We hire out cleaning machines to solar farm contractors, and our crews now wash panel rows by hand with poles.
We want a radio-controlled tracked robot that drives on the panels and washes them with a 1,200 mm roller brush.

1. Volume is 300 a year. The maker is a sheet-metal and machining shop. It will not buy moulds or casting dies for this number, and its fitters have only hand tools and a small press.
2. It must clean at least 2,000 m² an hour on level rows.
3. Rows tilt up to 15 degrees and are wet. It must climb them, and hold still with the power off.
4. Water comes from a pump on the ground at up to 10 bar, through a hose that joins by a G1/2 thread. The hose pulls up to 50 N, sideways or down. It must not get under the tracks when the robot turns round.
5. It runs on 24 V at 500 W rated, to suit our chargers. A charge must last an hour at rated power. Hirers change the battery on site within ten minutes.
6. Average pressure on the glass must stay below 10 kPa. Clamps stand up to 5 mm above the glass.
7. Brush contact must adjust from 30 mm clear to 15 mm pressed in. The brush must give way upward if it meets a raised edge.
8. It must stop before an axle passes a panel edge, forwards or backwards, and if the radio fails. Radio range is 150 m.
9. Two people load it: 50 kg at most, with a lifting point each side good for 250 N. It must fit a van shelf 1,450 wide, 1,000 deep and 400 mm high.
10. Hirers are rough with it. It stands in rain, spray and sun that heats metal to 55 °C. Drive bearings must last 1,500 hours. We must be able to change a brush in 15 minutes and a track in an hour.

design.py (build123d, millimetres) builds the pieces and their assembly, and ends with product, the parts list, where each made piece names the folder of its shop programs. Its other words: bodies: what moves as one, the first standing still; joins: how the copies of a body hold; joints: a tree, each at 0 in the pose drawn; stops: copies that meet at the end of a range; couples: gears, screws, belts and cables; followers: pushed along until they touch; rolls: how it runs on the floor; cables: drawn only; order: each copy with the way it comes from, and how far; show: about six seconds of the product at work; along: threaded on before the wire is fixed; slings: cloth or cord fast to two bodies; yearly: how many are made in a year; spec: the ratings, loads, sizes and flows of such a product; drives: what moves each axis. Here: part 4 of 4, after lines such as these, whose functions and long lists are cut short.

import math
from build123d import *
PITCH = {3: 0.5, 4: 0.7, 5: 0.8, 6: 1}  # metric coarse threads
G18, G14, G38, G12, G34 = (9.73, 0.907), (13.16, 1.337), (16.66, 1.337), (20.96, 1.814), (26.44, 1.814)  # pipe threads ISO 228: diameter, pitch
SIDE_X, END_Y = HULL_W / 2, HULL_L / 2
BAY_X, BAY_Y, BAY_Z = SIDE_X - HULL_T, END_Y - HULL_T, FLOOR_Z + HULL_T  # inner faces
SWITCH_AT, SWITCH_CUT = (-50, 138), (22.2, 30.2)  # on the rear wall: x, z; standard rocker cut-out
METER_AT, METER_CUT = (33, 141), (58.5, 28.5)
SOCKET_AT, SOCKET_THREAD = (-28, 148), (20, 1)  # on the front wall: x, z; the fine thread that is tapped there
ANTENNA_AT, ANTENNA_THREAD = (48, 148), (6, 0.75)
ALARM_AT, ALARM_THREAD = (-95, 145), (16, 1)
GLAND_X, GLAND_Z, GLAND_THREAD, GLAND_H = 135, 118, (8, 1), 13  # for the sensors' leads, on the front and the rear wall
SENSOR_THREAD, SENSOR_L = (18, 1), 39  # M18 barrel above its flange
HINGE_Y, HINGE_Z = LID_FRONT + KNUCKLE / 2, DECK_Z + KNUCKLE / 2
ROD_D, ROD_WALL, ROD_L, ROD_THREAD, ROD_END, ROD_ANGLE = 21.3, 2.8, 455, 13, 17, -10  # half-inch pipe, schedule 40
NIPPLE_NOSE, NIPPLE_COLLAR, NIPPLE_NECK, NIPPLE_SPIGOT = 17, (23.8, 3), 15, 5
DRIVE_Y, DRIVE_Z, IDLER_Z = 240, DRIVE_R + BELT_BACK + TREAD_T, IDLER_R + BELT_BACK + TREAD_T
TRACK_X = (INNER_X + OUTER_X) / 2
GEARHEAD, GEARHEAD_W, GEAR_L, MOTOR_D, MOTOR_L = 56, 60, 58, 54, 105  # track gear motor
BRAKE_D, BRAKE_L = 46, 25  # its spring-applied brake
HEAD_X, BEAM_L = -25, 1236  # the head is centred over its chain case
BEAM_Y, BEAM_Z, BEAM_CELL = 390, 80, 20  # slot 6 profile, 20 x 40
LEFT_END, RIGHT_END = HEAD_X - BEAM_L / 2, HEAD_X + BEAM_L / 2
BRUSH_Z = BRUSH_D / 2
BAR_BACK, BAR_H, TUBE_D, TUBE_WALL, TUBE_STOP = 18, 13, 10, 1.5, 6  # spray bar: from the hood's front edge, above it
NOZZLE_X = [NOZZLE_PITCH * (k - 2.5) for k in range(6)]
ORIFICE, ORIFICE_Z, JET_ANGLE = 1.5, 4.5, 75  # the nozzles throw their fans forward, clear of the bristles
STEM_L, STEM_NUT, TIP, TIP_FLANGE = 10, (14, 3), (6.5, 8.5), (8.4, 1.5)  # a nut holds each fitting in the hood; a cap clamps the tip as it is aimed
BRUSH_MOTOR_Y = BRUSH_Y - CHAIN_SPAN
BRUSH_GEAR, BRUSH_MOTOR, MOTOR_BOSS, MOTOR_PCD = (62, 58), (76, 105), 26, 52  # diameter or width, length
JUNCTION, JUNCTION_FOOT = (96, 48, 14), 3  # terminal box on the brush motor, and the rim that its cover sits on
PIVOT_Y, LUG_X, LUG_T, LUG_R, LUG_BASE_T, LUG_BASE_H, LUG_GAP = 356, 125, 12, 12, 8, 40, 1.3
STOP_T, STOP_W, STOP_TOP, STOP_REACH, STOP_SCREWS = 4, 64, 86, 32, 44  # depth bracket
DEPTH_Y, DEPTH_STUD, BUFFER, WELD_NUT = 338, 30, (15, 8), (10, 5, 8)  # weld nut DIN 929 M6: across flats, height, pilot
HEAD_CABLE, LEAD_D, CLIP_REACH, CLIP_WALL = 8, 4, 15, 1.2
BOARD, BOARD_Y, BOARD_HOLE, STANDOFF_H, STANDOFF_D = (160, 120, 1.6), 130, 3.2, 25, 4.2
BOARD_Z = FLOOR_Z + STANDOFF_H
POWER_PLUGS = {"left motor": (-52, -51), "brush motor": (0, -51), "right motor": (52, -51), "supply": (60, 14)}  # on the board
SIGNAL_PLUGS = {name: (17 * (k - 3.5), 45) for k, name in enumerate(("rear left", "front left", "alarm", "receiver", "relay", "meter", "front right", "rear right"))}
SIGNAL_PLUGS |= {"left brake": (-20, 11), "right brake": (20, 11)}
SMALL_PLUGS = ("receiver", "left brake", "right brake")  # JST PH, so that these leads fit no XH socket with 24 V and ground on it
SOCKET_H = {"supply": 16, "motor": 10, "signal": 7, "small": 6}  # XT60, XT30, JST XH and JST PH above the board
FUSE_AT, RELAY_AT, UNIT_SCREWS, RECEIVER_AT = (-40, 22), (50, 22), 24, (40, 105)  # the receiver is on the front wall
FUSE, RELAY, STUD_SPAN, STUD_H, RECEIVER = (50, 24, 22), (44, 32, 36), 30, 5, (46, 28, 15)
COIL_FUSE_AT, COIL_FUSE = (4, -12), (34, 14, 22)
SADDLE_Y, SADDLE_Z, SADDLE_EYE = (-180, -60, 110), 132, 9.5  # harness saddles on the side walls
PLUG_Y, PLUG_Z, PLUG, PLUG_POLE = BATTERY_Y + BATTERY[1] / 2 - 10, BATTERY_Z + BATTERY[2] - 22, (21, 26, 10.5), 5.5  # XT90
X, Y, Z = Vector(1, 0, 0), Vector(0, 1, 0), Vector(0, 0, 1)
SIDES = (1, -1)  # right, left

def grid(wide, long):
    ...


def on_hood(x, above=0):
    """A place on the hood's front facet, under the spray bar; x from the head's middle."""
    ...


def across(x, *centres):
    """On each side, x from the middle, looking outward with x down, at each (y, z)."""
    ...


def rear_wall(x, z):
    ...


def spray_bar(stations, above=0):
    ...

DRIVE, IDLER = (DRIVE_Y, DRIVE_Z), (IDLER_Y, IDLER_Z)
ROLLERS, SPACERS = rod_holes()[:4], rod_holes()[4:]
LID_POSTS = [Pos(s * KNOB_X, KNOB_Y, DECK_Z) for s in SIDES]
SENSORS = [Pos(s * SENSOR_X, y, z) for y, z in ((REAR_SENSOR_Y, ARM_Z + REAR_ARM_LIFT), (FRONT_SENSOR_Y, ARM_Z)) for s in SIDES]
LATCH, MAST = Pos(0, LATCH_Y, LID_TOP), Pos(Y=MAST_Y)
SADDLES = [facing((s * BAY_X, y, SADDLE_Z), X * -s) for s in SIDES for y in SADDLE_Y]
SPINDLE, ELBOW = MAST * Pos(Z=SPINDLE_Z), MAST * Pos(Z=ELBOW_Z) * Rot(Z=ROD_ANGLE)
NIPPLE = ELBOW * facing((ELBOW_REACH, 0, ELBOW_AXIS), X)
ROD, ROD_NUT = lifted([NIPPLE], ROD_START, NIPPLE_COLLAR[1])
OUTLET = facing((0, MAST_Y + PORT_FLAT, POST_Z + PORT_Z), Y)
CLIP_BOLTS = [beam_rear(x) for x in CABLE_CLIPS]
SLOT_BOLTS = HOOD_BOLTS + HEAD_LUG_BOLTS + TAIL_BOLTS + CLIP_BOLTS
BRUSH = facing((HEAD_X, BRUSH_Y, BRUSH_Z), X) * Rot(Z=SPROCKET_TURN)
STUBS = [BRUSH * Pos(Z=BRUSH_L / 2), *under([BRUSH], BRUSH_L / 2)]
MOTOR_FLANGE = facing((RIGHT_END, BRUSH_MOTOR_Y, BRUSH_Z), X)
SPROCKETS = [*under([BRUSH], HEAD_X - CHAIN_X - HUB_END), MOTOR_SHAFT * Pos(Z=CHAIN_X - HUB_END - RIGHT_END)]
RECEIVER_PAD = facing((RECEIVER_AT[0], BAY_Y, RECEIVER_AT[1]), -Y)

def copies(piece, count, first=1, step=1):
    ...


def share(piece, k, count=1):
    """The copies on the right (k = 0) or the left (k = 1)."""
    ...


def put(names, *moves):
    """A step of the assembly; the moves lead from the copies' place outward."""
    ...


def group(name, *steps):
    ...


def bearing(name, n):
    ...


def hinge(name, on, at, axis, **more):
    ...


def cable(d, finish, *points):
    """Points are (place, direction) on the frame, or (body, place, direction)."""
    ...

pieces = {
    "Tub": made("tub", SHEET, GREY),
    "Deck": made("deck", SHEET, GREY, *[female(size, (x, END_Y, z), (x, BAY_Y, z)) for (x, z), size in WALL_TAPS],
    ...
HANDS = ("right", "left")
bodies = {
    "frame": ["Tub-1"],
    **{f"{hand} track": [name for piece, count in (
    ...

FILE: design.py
# Every screw and fitting through hull or lid, every pipe thread but the union's, and the gearheads' faces are set in anaerobic sealant;
# all other screws, but not those turned by hand, in thread locker.
# Seals, bushes, dowels and clinch parts are oversize as sold, and drawn at their nominal size
joins = [
    *[[name, "Deck-1", "weld"] for name in ("Tub-1", *copies("Hatch rim", 2))],
    ["Hatch rim-1", "Hatch rim-2", "weld"], ["Mast post-1", "Mast base-1", "weld"], ["Depth nut-1", "Depth bracket-1", "weld"],
    ["Rod nipple-1", "Swing rod-1", "weld"], ["Case band-1", "Chain case-1", "weld"],
    *[[name, "Tub-1", "press"] for name in copies("Standoff", 8) + copies("Fender nut", 8) + copies("Arm nut", 8) + copies("Track frame nut", 6)],
    *[[name, "Deck-1", "press"] for name in copies("Deck nut", 12) + copies("Hinge nut", 4)],
    *[[name, "Lid-1", "press"] for name in copies("Hinge nut", 4, 5)],
    *[[f"{piece}-{n}", f"Bearing housing-{n}", "press"] for piece in ("Lip seal", "Shaft bearing outer ring") for n in range(1, 4)],
    *[[name, "Drive housing-1", "press"] for name in ("Lip seal-4", *copies("Shaft bearing outer ring", 2, 4))],
    *[[f"Shaft bearing inner ring-{n}", shaft, "press"] for n, shaft in enumerate((*copies("Drive shaft", 2), "Idle stub-1", "Drive stub-1", "Drive stub-1"), 1)],
    *[[f"{a}-{n}", f"{b}-{n}", "press"] for n in (1, 2) for a, b in (("Pivot bush", "Hull lug"), ("Plate bearing inner ring", "Drive shaft"))],
    *[[name, f"Idler hub-{k + 1}", "press"] for k in range(2) for name in share("Idler bearing outer ring", k, 2)],
    *[[name, "Spindle-1", "press"] for name in copies("Swivel bearing inner ring", 2)],
    ["Drive pin-1", "Drive stub-1", "press"], ["Drive pin-2", "Idle stub-1", "press"],
    ["Power switch-1", "Deck-1", "snap"], ["Charge meter-1", "Deck-1", "snap"], *[[name, "Tub-1", "snap"] for name in copies("Drain valve", 4) + copies("Floor plug", 4)],
    ["Battery plug-1", "Battery-1", "press"],  # its sprung contacts hold it, and a hand pulls it out
    ["Lid gasket-1", "Lid-1", "glue"], ["Backing plate-1", "Lid-1", "glue"], ["Battery pad-1", "Battery bar-1", "glue"],
    ["Receiver-1", "Deck-1", "glue"], ["Thermal pad-1", "Heat bar-1", "glue"], ["Wear strip-1", "Case band-1", "glue"],
    *[[name, "Tub-1", "glue"] for name in ("Coil fuse-1", "Heat bar-1", *copies("Harness saddle", len(SADDLES)))],
]
SPRAY_BAR = ["Nozzle elbow-1", "Long tube-1", "Nozzle tee-1", "Long tube-2", "Nozzle tee-2", "Short tube-1", "Feed tee-1",
             "Short tube-2", "Nozzle tee-3", "Long tube-3", "Nozzle tee-4", "Long tube-4", "Nozzle elbow-2"]
joins += [[a, b, "press"] for a, b in zip(SPRAY_BAR, SPRAY_BAR[1:])]  # toothed collets hold the tubes

KNOB_TURNS, ROD_TURNS, ROD_OUT, LID_SWING = 9 * 360, 12 * 360, NIPPLE_NOSE + 4, 95
ROD_WAY = ROD.z_axis.direction
HEAD_DROP, HEAD_LIFT = -9.4, 17.3  # bristles pressed in 20, and lifted 36
joints = [
    *[hinge(f"{hand} track", "frame", (s * TRACK_X, *DRIVE), -X) for s, hand in zip(SIDES, HANDS)],
    *[hinge(f"{hand} idler", "frame", (s * TRACK_X, *IDLER), -X) for s, hand in zip(SIDES, HANDS)],
    *[hinge(f"roller {n}", "frame", place.position, -X) for n, place in enumerate(across(TRACK_X, *ROLLERS), 1)],
    hinge("head", "frame", (0, PIVOT_Y, BEAM_Z), X, range=[HEAD_DROP, HEAD_LIFT], holds_by="load"),
    # Its lock nut is slackened first. Beyond this range it leaves the tail, the bristles carry the head, and it can be wound right out
    {**hinge("depth screw", "frame", (0, DEPTH_Y, STOP_TOP), Z, range=[-1900, 1160]), "type": "screw", "pitch": PITCH[6]},
    hinge("brush", "head", BRUSH.position, X),
    hinge("brush motor", "head", MOTOR_FLANGE.position, X),
    # The swing rod is taken off first, with its hose: it would swing down as the lid tilts
    hinge("lid", "frame", (0, HINGE_Y, HINGE_Z), -X, range=[0, LID_SWING], holds_by="hand",
          after={"rod nut": ROD_TURNS, "rod": ROD_OUT, "latch": 90, "right knob": KNOB_TURNS, "left knob": KNOB_TURNS}),
    hinge("latch", "lid", LATCH.position, Z, range=[0, 90]),
    *[{**hinge(f"{hand} knob", "frame", post.position, Z, range=[0, KNOB_TURNS]), "type": "screw", "pitch": PITCH[5], "comes_out": True} for hand, post in zip(HANDS, LID_POSTS)],
    hinge("swivel", "lid", SPINDLE.position, Z),
    # The union nut holds by six turns, and stays on the rod when it is off its thread
    {**hinge("rod nut", "swivel", ROD_NUT.position, ROD_WAY, range=[0, ROD_TURNS]), "type": "screw", "pitch": G34[1], "comes_out": True},
    {**hinge("rod", "swivel", NIPPLE.position, ROD_WAY, range=[0, ROD_OUT]), "type": "slide", "comes_out": True,
     "holds_by": ["Rod nut-1", "Rod nipple-1"], "after": {"rod nut": ROD_TURNS}},
    hinge("rocker", "frame", rear_wall(*SWITCH_AT).position, X, range=[0, 8]),
]


def housed_bearing(n, wet):
    return [put(f"Bearing housing-{n}"), put(bearing("Shaft", n), wet * -20), put(f"Housing circlip-{n}", wet * -15), put(f"Lip seal-{n}", wet * 15)]


def track_steps(k):
    out, n, hand = X * SIDES[k], k + 1, HANDS[k]
    rods = share("Cross rod", k, 7)
    return [
        put(f"Fender-{n}", out * 20), put(share("Fender screw", k, 4), out * 130),
        group(f"{hand} front sensor", put(f"{hand.title()} sensor arm-1"), put(f"Edge sensor-{n + 2}", Z * -50), put(f"Sensor nut-{n + 2}", Z * 45)),
        group(f"{hand} rear sensor", put(f"{hand.title()} rear arm-1"), put(f"Edge sensor-{n}", Z * -50), put(f"Sensor nut-{n}", Z * 45)),
        put(f"@{hand} front sensor", Y * 10, out * 130), put(f"@{hand} rear sensor", Y * -10, out * 130), put(share("Arm screw", k, 4), out * 130),
        group(f"{hand} frame", put(("Inner plate-1", "Left inner plate-1")[k]), put(rods, out * 20), put(share("Roller axle screw", k, 4) + share("Spacer screw", k, 3), out * -25)),
        put(f"@{hand} frame", out * 140), put(share("Track frame screw", k, 3), out * 130),  # tightened once the bearing housing has centred the plate
        put([f"Track motor-{n}", f"Track motor output-{n}"], out * -6, Z * STANDOFF_H, out * -35, Y * -75, Z * 140),
        group(f"{hand} bearing", *housed_bearing(n, out), put(f"Drive shaft-{n}", out * 80), put(f"Shaft circlip-{n}", out * -55), put(f"Motor key-{n}", Z * -25)),
        put(f"@{hand} bearing", out * 180), put(share("Track motor screw", k, 4), out * 145),
        put(f"Wheel circlip-{2 * n - 1}", out * 105), put(f"Wheel key-{n}", Z * -20, out * 90),
        group(f"{hand} wheel", put(f"Drive wheel-{n}"), put(f"Inner flange-{n}", out * -10), put(share("Inner flange screw", k, 3), out * -20)),
        put(f"@{hand} wheel", out * 125), put(f"Wheel circlip-{2 * n}", out * 20), put(share("Roller", k, 4), out * 125),
        group(f"{hand} idler wheel", put(f"Idler hub-{n}"), put(bearing("Idler", 2 * n - 1), out * -30), put(bearing("Idler", 2 * n), out * 30),
              put(f"Idler axle-{n}", out * 130), put(f"Idler circlip-{n}", out * -30),
              put(f"Idler-{n + 2}", out * -70), put(share("Idler screw", k + 2, 3), out * -70)),
        put(f"@{hand} idler wheel", out * 135), put(f"Draw screw-{n}", Y * -90),
        put([f"Track belt-{n}", f"Tread-{n}"], out * 125),  # with the idler slackened
        put(f"Idler-{n}", out * 70), put(share("Idler screw", k, 3), out * 70),
        put(f"Outer flange-{n}", out * 20), put(share("Outer flange screw", k, 3), out * 25), put(bearing("Plate", n), out * 15),
        # The outer plate finds its place on the shaft's bearing, and its screws are tightened there
        group(f"{hand} side", put(f"Outer plate-{n}"), put(f"Jack block-{n}", out * 10), put(share("Jack block screw", k, 2), out * 20)),
        put(f"@{hand} side", out * 20), put(share("Outer plate screw", k, 7), out * 25), put(f"Axle collar-{n}", out * 15), put(f"Axle screw-{n}", out * 25),
        put(f"Jack nut-{n}", out * 15), put(f"Jack screw-{n}", Y * 60, out * 15),
    ]


def brush_end(k, plate, stub_name, *housing):
    """End plate, housing and stub stay together; the idle end comes off by its two screws to free the brush."""
    inward, pin = X * -SIDES[k], STUBS[k].x_axis.direction
    return [*housing, put(plate, inward * -30), put(share("Housing screw", k, 4), inward * 25),
            group(stub_name.lower(), put(f"{stub_name}-1"), put(f"Drive pin-{k + 1}", pin * 50)), put(f"@{stub_name.lower()}", inward * 65), put(f"Shaft circlip-{4 - k}", inward * -35)]


HOOD_UP = on_hood(0).z_axis.direction
order = [
    put("Tub-1"), put(copies("Standoff", 8), Z * -30),
    *[put(share("Fender nut", k, 4) + share("Arm nut", k, 4) + share("Track frame nut", k, 3), X * -10 * s, Z * 115) for k, s in enumerate(SIDES)],
    group("deck", put("Deck-1"), put(copies("Deck nut", 2) + copies("Hinge nut", 4), Z * -130), put(copies("Deck nut", 10, 3), Y * -10, Z * -55)),
    put("@deck", Z * 130), put("Hatch rim-1", Z * 20), put("Hatch rim-2", Z * 20),
    put(copies("Handle foot", 4), Z * 20), put(copies("Handle", 2), Z * 20),
    put(copies("Handle screw", 4), Z * -140), put(copies("Floor plug", 4) + copies("Drain valve", 4), Z * -10),
    put(copies("Lid post", 2), Z * 30), put(copies("Hull lug", 2), Y * 20), put(copies("Hull lug screw", 8), Y * 65),
    *[put(f"Pivot bush-{k + 1}", X * -15 * s, Y * 25) for k, s in enumerate(SIDES)],
    group("depth stop", put("Depth bracket-1"), put("Depth nut-1", Z * -3, Y * 20)),
    put("@depth stop", Y * 60), put(copies("Depth bracket screw", 2), Y * 65), put("Buffer-1", Z * 8, Y * 45),
    put("Depth lock nut-1", Y * 45), put("Depth screw-1", Z * 30, Y * 55),
    put(["Head socket-1", "Antenna-1", "Alarm-1", "Breather-1", *copies("Lead gland", 2)], Y * 90),
    put(["Power switch-1", "Rocker-1"], Y * -35), put("Charge meter-1", Y * -20),
    put(copies("Lead gland", 2, 3), Y * -30),
    *track_steps(0), *track_steps(1),
    put("Receiver-1", Y * -130, Z * 110), put("Heat bar-1", Z * 160), put("Thermal pad-1", Z * 160), put("Controller-1", Z * 160), put(copies("Board screw", 8), Z * 160),
    put(["Fuse-1", "Relay-1"], Z * 170), put(copies("Floor screw", 4), Z * -40), put(["Coil fuse-1", "Eye nut-2"], Z * 170), put("Floor eye screw-1", Z * -40),
    *[put(share("Harness saddle", k, len(SADDLE_Y)), X * -45 * s, Z * 80) for k, s in enumerate(SIDES)],
    put("Battery tray-1", Z * 170), put(copies("Cross rod", 2, 15), Z * 170), put(copies("Tray screw", 2), Z * -40),
    put("Battery-1", Z * 170), put("Battery plug-1", Y * 15, Z * 90),
    group("battery clamp", put("Battery bar-1"), put("Battery pad-1", Z * -10)), put("@battery clamp", Z * 60), put(copies("Battery knob", 2), Z * 60),
    # The elbow is tightened with the body in soft jaws; the bearings are pressed on by their inner rings, and the greased body slides over them by hand
    group("swivel head", put("Swivel body-1"), put("Swivel elbow-1", Z * 15)),
    group("swivel", put("Spindle-1"), put(bearing("Swivel", 1), Z * 50), put("Swivel spacer-1", Z * 40), put(bearing("Swivel", 2), Z * 30), put("Spindle circlip-1", Z * 20),
          put("O-ring-1", Z * 15), put("@swivel head", Z * 50), put("Swivel circlip-1", Z * -30)),
    group("mast", put("Mast base-1"), put("Mast post-1", Z * 10)),
    group("lid", put("Lid-1"), put(copies("Hinge nut", 4, 5), Y * -10, Z * -20), put("Lid gasket-1", Z * -25), put("Backing plate-1", Z * -25),
          put("@mast", Z * 10), put(copies("Mast screw", 3) + ["Lid eye screw-1"], Z * 60), put("Eye nut-1", Z * -20), put("Outlet fitting-1", Y * 200), put("@swivel", Z * 15),
          put(["Latch barrel-1", "Latch grip-1"], Z * 30), put("Latch nut-1", Z * -30), put("Latch cam-1", Z * -10), put("Cam screw-1", Z * -15)),
    put("@lid", Y * 6.4, Z * 50),
    *[put([f"Hinge deck leaf-{n}", f"Hinge lid leaf-{n}"], Z * 40) for n in (1, 2)],
    put(copies("Hinge screw", 4), Z * 40), put(copies("Hinge screw", 4, 5), Y * 20, Z * 30), {"put": ["Lid cord-1"], "in_place": "tied"}, put(copies("Lid knob", 2), Z * 20),
    group("rod", put("Swing rod-1"), put("Rod nipple-1", ROD_WAY * -10), put("Rod O-ring-1", ROD_WAY * -20)),
    put("@rod", ROD_WAY * ROD_OUT), put("Rod nut-1", ROD_WAY * (ROD_L + 35)), put("Hose tail-1", ROD_WAY * 20),
    group("spray bar", put(SPRAY_BAR[0]), *[step for name in SPRAY_BAR[1:] for step in (
        [put(name, X * 25)] + [put(f"Tube holder-{n}", X * 250) for n in range(1, 5) if name == f"Long tube-{n}"])]),
    group("hood", put("Hood-1"), put("@spray bar", HOOD_UP * 40), put(copies("Nozzle nut", 6) + copies("Holder screw", 4), HOOD_UP * -90),
          put(copies("Nozzle", 6), HOOD_UP * -90), put(copies("Nozzle cap", 6), HOOD_UP * -90)),
    # The drive stub is pressed in against a tube on the outer bearing's inner ring
    group("drive end", *brush_end(0, "Drive end plate-1", "Drive stub", put("Drive housing-1"), put(bearing("Shaft", 5), X * 35), put("Stub spacer-1", X * 25),
                                  put(bearing("Shaft", 4), X * 20), put("Housing circlip-4", X * 15), put("Lip seal-4", X * -15)), put(copies("Case post", 2), X * 10)),
    group("idle end", *brush_end(1, "Idle end plate-1", "Idle stub", *housed_bearing(3, X))),
    group("chain case", put("Chain case-1"), put("Case band-1", X * -45), put("Wear strip-1", Z * 3, X * -30)),
    group("head", put("Beam-1"), put(copies("Hammer nut", len(SLOT_BOLTS)), X * (BEAM_L + 10)),
          put(copies("Head lug", 2) + ["Tail-1"] + copies("Cable clip", 2), Y * -20), put(copies("Head lug screw", 8) + copies("Tail screw", 4), Y * -70),
          put(copies("Slot screw", 2), Y * -70), put("@drive end", X * 80), put(copies("End plate screw", 2), X * 65),
          put(["Brush core-1", "Bristles-1"], X * -45, Y * 120), put("@idle end", X * -70), put(copies("End plate screw", 2, 3), X * -25),
          put(["Brush motor-1", "Brush motor shaft-1"], X * -40, Y * -80), put(copies("Brush motor washer", 4), X * 55), put(copies("Brush motor screw", 4), X * 55),
          *[step for n, hub in enumerate(SPROCKETS, 1) for step in (
              put(f"Sprocket key-{n}", hub.x_axis.direction * 4, X * 40), put(f"Sprocket-{n}", X * 40),
              put(f"Sprocket screw-{2 * n - 1}", hub.x_axis.direction * 9, Z * 40), put(f"Sprocket screw-{2 * n}", hub.y_axis.direction * 40))],
          {"put": ["Chain-1"], "in_place": "wound"}, put("@chain case", X * 45), put(copies("Case screw", 2), X * 15),
          put("@hood", Z * 50), put(copies("Hood screw", 5), Z * 90)),
    put("@head", Y * 90),
    *[step for k, s in enumerate(SIDES) for step in (
        put(f"Pivot pin-{k + 1}", X * 40 * s, Y * -10, Z * 120), put(f"Pivot washer-{k + 1}", X * -12 * s, Z * 120), put(f"Pivot clip-{k + 1}", Z * 120))],
    put("Head plug-1", Y * 12, Z * 60),
]


def plug(name, dx=0):
    """The top of one of the controller's sockets."""
    x, y = {**POWER_PLUGS, **SIGNAL_PLUGS}[name]
    kind = "small" if name in SMALL_PLUGS else "signal" if name in SIGNAL_PLUGS else name.split()[-1]
    return x + dx, BOARD_Y + y, BOARD_Z + BOARD[2] + SOCKET_H[kind]


def stud(at, size, side):
    return at[0] + side * STUD_SPAN / 2, at[1], BAY_Z + size[2] + STUD_H


def inside(at, depth, wall=1):
    """The back of a fitting in the front or the rear wall."""
    return at[0], wall * (END_Y - depth), at[1]


def harness(side, lane, *saddles):
    """Through these saddles of one side wall, in one of the four corners of their eyes."""
    (dx, dz), way = grid(6, 6)[lane], math.copysign(1, saddles[-1] - saddles[0])
    return [((side * (BAY_X - SADDLE_EYE + dx), SADDLE_Y[k], SADDLE_Z + dz), Y * way) for k in saddles]


def coil_fuse(side):
    return COIL_FUSE_AT[0] + side * COIL_FUSE[0] / 3, COIL_FUSE_AT[1], BAY_Z + COIL_FUSE[2]


RED, SHEATH = "red rubber", "black rubber"
LEAD_Y, MOTOR_MID, MOTOR_END = (PLUG_Y, PLUG_Y + PLUG[1]), BAY_X - GEARHEAD_W / 2, DRIVE_Y - GEARHEAD / 2 - GEAR_L - MOTOR_L - BRAKE_L - 5
TAILS = [place.position + Z * (SENSOR_L + 5) for place in SENSORS]
COIL = (RELAY_AT[0] + RELAY[0] / 2, RELAY_AT[1], BAY_Z + RELAY[2] / 2)
TABS = [Vector(inside(SWITCH_AT, 29, -1)) + X * 5.5 + Z * 5 * s for s in SIDES]
TERMINAL_BOX = (RIGHT_END - BRUSH_GEAR[1] - (BRUSH_MOTOR[1] + JUNCTION[0]) / 2 - 12, BRUSH_MOTOR_Y, BRUSH_Z + (BRUSH_MOTOR[0] + JUNCTION[2]) / 2)
FEED = spray_bar([0], BAR_H)[0] * Pos(Y=-TUBE_STOP)

# Rails. 24 V power: battery, 29 Ah, through a 40 A fuse and the relay to the controller's XT60; 21 A rated, 53 A peak, 6 mm2 leads. It feeds the bridges only.
# 24 V control: from the relay's live stud through a 2 A fuse and the rocker to the relay's coil, and on by a 2-core lead to the controller's 1.5 A fuse;
# 0.8 A for coil, brakes, sensors, alarm and meter, and for two 1 A converters: 12 V for the gate drivers, 5 V for processor and receiver.
# Right and left track motor: a MOSFET full bridge each, with drivers, shunt, its amplifier and a 16.7 A limit; 6.3 A rated, XT30 and 2 x 1.5 mm2. No encoders:
# the bridges short the motors between pulses, so the stick sets the speed downhill too.
# Their brakes: one low-side output with a suppressor opens both, 0.25 A each, by 2-core leads. Without current they hold 13 N m a track.
# Brush motor: the third bridge, 8.3 A rated, 21 A peak, limited to 25, XT30 and 2 x 2.5 mm2 to the head socket, then the head cable.
# Edge sensors: four NPN inputs by 3-core leads, through glands. They lead the axles by 114 in front and 95 behind, so the processor,
# which reads a tilt sensor, allows 0.8 m/s on the level, 0.4 m/s down a 16 degree slope and 0.25 m/s in reverse.
# Alarm: one low-side output. Receiver: serial input, with a coaxial lead to the antenna.
# There is no fan: the gearheads lie on the hull's walls, the switches pass their heat through a pad and a box section to its floor, and a thermistor watches them.
# The coated board stands 22 above the floor, which drains at its four corners.
# Stop: the rocker cuts the control rail, which drops the relay, shuts the gate drivers and sets the brakes. 33 V on the power rail (battery cut off) sets them too.
cables = [
    cable(5, RED, *[((-PLUG_POLE, y, PLUG_Z), Y) for y in LEAD_Y], ((-32, 14, 122), (-1, 0.5, -1)), (stud(FUSE_AT, FUSE, -1), -Z)),
    cable(5, RED, (stud(FUSE_AT, FUSE, 1), Z), ((6, FUSE_AT[1], 116), X), (stud(RELAY_AT, RELAY, -1), -Z)),
    cable(5, RED, (stud(RELAY_AT, RELAY, 1), Z), ((66, 80, 134), Y), (plug("supply", 3.6), -Z)),
    cable(5, SHEATH, *[((PLUG_POLE, y, PLUG_Z), Y) for y in LEAD_Y], ((40, 85, 138), (0.3, 1, 0)), (plug("supply", -3.6), -Z)),
    cable(2, RED, (stud(RELAY_AT, RELAY, -1), (-1, -1, 1)), ((20, -2, 96), (-1, -1, -0.5)), (coil_fuse(1), -Z)),
    cable(2, RED, (coil_fuse(-1), Z), ((40, -16, 112), X), ((120, -20, 130), X), *harness(1, 2, 1, 0), ((20, -228, 143), -X), (TABS[0], -Y)),
    cable(2, RED, (COIL, X), ((112, -16, 112), (1, -0.5, 1)), *harness(1, 3, 1, 0), ((20, -222, 130), -X), (TABS[1], -Y)),
    cable(2, SHEATH, (Vector(COIL) + Y * 8, X), ((86, 50, 90), (0, 1, 0.6)), ((36, 125, 108), (-1, 1.2, 0)), (plug("relay"), -Z)),
    cable(3, SHEATH, (plug("meter"), Z), ((100, 168, 135), X), *harness(1, 0, 2, 1, 0), ((90, -245, 141), (-1, -0.5, 0)), (inside(METER_AT, 14, -1), -Y)),
    *[cable(6, SHEATH, ((s * MOTOR_MID, MOTOR_END, DRIVE_Z), -Y), ((s * 114, -4, 98), Z), ((s * 86, 36, 122), (-s, 1.5, 0)), (plug(f"{hand} motor"), -Z))
      for s, hand in zip(SIDES, HANDS)],
    *[cable(3, SHEATH, ((s * MOTOR_MID, MOTOR_END + 15, DRIVE_Z + BRAKE_D / 2), Z), ((s * 76, 108, 118), (-s, 1, 0)), (plug(f"{hand} brake"), -Z)) for s, hand in zip(SIDES, HANDS)],
    *[cable(LEAD_D, SHEATH, (tail, Z), ((s * 200, -346, 136), X * -s), (inside((s * GLAND_X, GLAND_Z), -GLAND_H - 4, -1), Y), (inside((s * GLAND_X, GLAND_Z), 10, -1), Y),
            *harness(s, 1, 0, 1, 2), ((s * 100, 178, 116), (-s, 0.3, -0.3)), (plug(f"rear {hand}"), -Z))
      for s, hand, tail in zip(SIDES, HANDS, TAILS)],
    cable(7, SHEATH, (plug("brush motor"), Z), ((-12, 150, 146), Y), (inside(SOCKET_AT, 16), Y)),
    *[cable(LEAD_D, SHEATH, (tail, Z), ((s * 190, 350, GLAND_Z), X * -s), (inside((s * GLAND_X, GLAND_Z), -GLAND_H - 4), -Y), (inside((s * GLAND_X, GLAND_Z), 10), -Y),
            ((s * 72, 225, GLAND_Z), (-s, -1.5, 0)), (plug(f"front {hand}"), -Z)) for s, hand, tail in zip(SIDES, HANDS, TAILS[2:])],
    cable(3, SHEATH, (plug("alarm"), Z), ((-70, 220, 128), (-0.6, 1, 0.6)), (inside(ALARM_AT, 34), Y)),
    cable(3, SHEATH, (plug("receiver"), Z), ((-4, 240, RECEIVER_AT[1]), Y), ((RECEIVER_PAD * Pos(-RECEIVER[0] / 2, 0, RECEIVER[2] / 2)).position, X)),
    cable(2, SHEATH, ((RECEIVER_PAD * Pos(RECEIVER[0] / 2, 0, RECEIVER[2] / 2)).position, X), ((68, 282, 128), Z), (inside(ANTENNA_AT, 11), Y)),
    cable(HEAD_CABLE, SHEATH, (inside(SOCKET_AT, -43), Y), ("head", (12, 394, 146), (1, 0, -0.15)),
          *[("head", (clip * Pos(0, CLIP_REACH, HEAD_CABLE / 2 + CLIP_WALL)).position, X) for clip in CLIP_BOLTS], ("head", TERMINAL_BOX, X)),
    cable(TUBE_D, SHEATH, ("lid", (OUTLET * Pos(Z=3)).position, Y), ("lid", (OUTLET * Pos(Z=30)).position, Y), ("lid", (-8, 320, 252), Y),  # jumper hose
          ("head", (FEED * Pos(Y=-24)).position, FEED.y_axis.direction), ("head", FEED.position, FEED.y_axis.direction)),
]

product = {
    "name": "Tracked solar panel cleaning robot",
    "yearly": 300,
    "pieces": pieces,
    "bodies": bodies,
    "joins": joins,
    "joints": joints,
    "stops": [
        {"joint": "head", "at": HEAD_LIFT, "between": ["Tail-1", "Buffer-1"]},
    ],
    "slings": [["Lid cord-1", "frame", "lid"]],
    "couples": [
        *[{"follows": f"{hand} idler", "drive": f"{hand} track", "between": [f"Idler-{n}", f"Drive wheel-{n}"], "belt": f"Track belt-{n}"} for n, hand in enumerate(HANDS, 1)],
        *[{"follows": f"roller {r}", "drive": f"{hand} track", "between": [f"Roller-{r}", f"Drive wheel-{n}"], "belt": f"Track belt-{n}"}
          for n, hand in enumerate(HANDS, 1) for r in range(4 * n - 3, 4 * n + 1)],
        {"follows": "brush motor", "drive": "brush", "between": ["Sprocket-2", "Sprocket-1"], "belt": "Chain-1"},
    ],
    "followers": [{"joint": "head", "between": ["Tail-1", "Depth screw-1"], "toward": -1}],
    "drives": [
        *[{"joint": f"{hand} track", "by": [f"Track motor-{n}", f"Track motor output-{n}"], "rated": 10, "peak": 25, "speed": 690, "brake": True} for n, hand in enumerate(HANDS, 1)],
        {"joint": "brush", "by": ["Brush motor-1", "Brush motor shaft-1"], "rated": 5.5, "peak": 14, "speed": 1800},
    ],
    "rolls": {"along": [0, 1, 0], "wheels": [[f"{hand} track", f"Drive wheel-{n}"] for n, hand in enumerate(HANDS, 1)]},
    "cables": cables,
    "order": order,
    "show": [
        {"move": {"depth screw": -1440}, "seconds": 0.6},
        {"move": {"depth screw": 0, "brush": 720}, "seconds": 0.8},
        {"move": {"roll": 600, "brush": 4320, "swivel": -70}, "seconds": 2.5, "steady": True},
        {"move": {"roll": 0, "brush": 7200, "swivel": -200}, "seconds": 2.1, "steady": True},
    ],
    "spec": {
        "grams": 37000,
        "volts": 24,
        "watts": 500,
        "mates": [["Swing rod-1", "G1/2"]],
        "flows": [
            {"of": "water", "bar": 10, "in": list((ROD * Pos(Z=ROD_L + 30)).position), "out": list((OUTLET * Pos(Z=20)).position), "bore": 7},
            *[{"of": "water", "bar": 10, "in": list((FEED * Pos(Y=-12)).position), "out": list(jet.position), "bore": 1.2} for jet in spray_bar(NOZZLE_X[::5], 1 - STEM_L - ORIFICE_Z)],
        ],
        "loads": [
            *[{"on": "Swing rod-1", "newtons": 50, "way": way, "at": list((ROD * Pos(Z=ROD_L)).position)} for way in ([0, -1, 0], [0, 0, -1])],  # the hose drags, or hangs over the eave
            *[{"on": f"Handle-{n}", "newtons": 250, "way": [0, 0, 1]} for n in (1, 2)],
            {"in": "Swivel body-1", "bar": 10},
        ],
    },
}
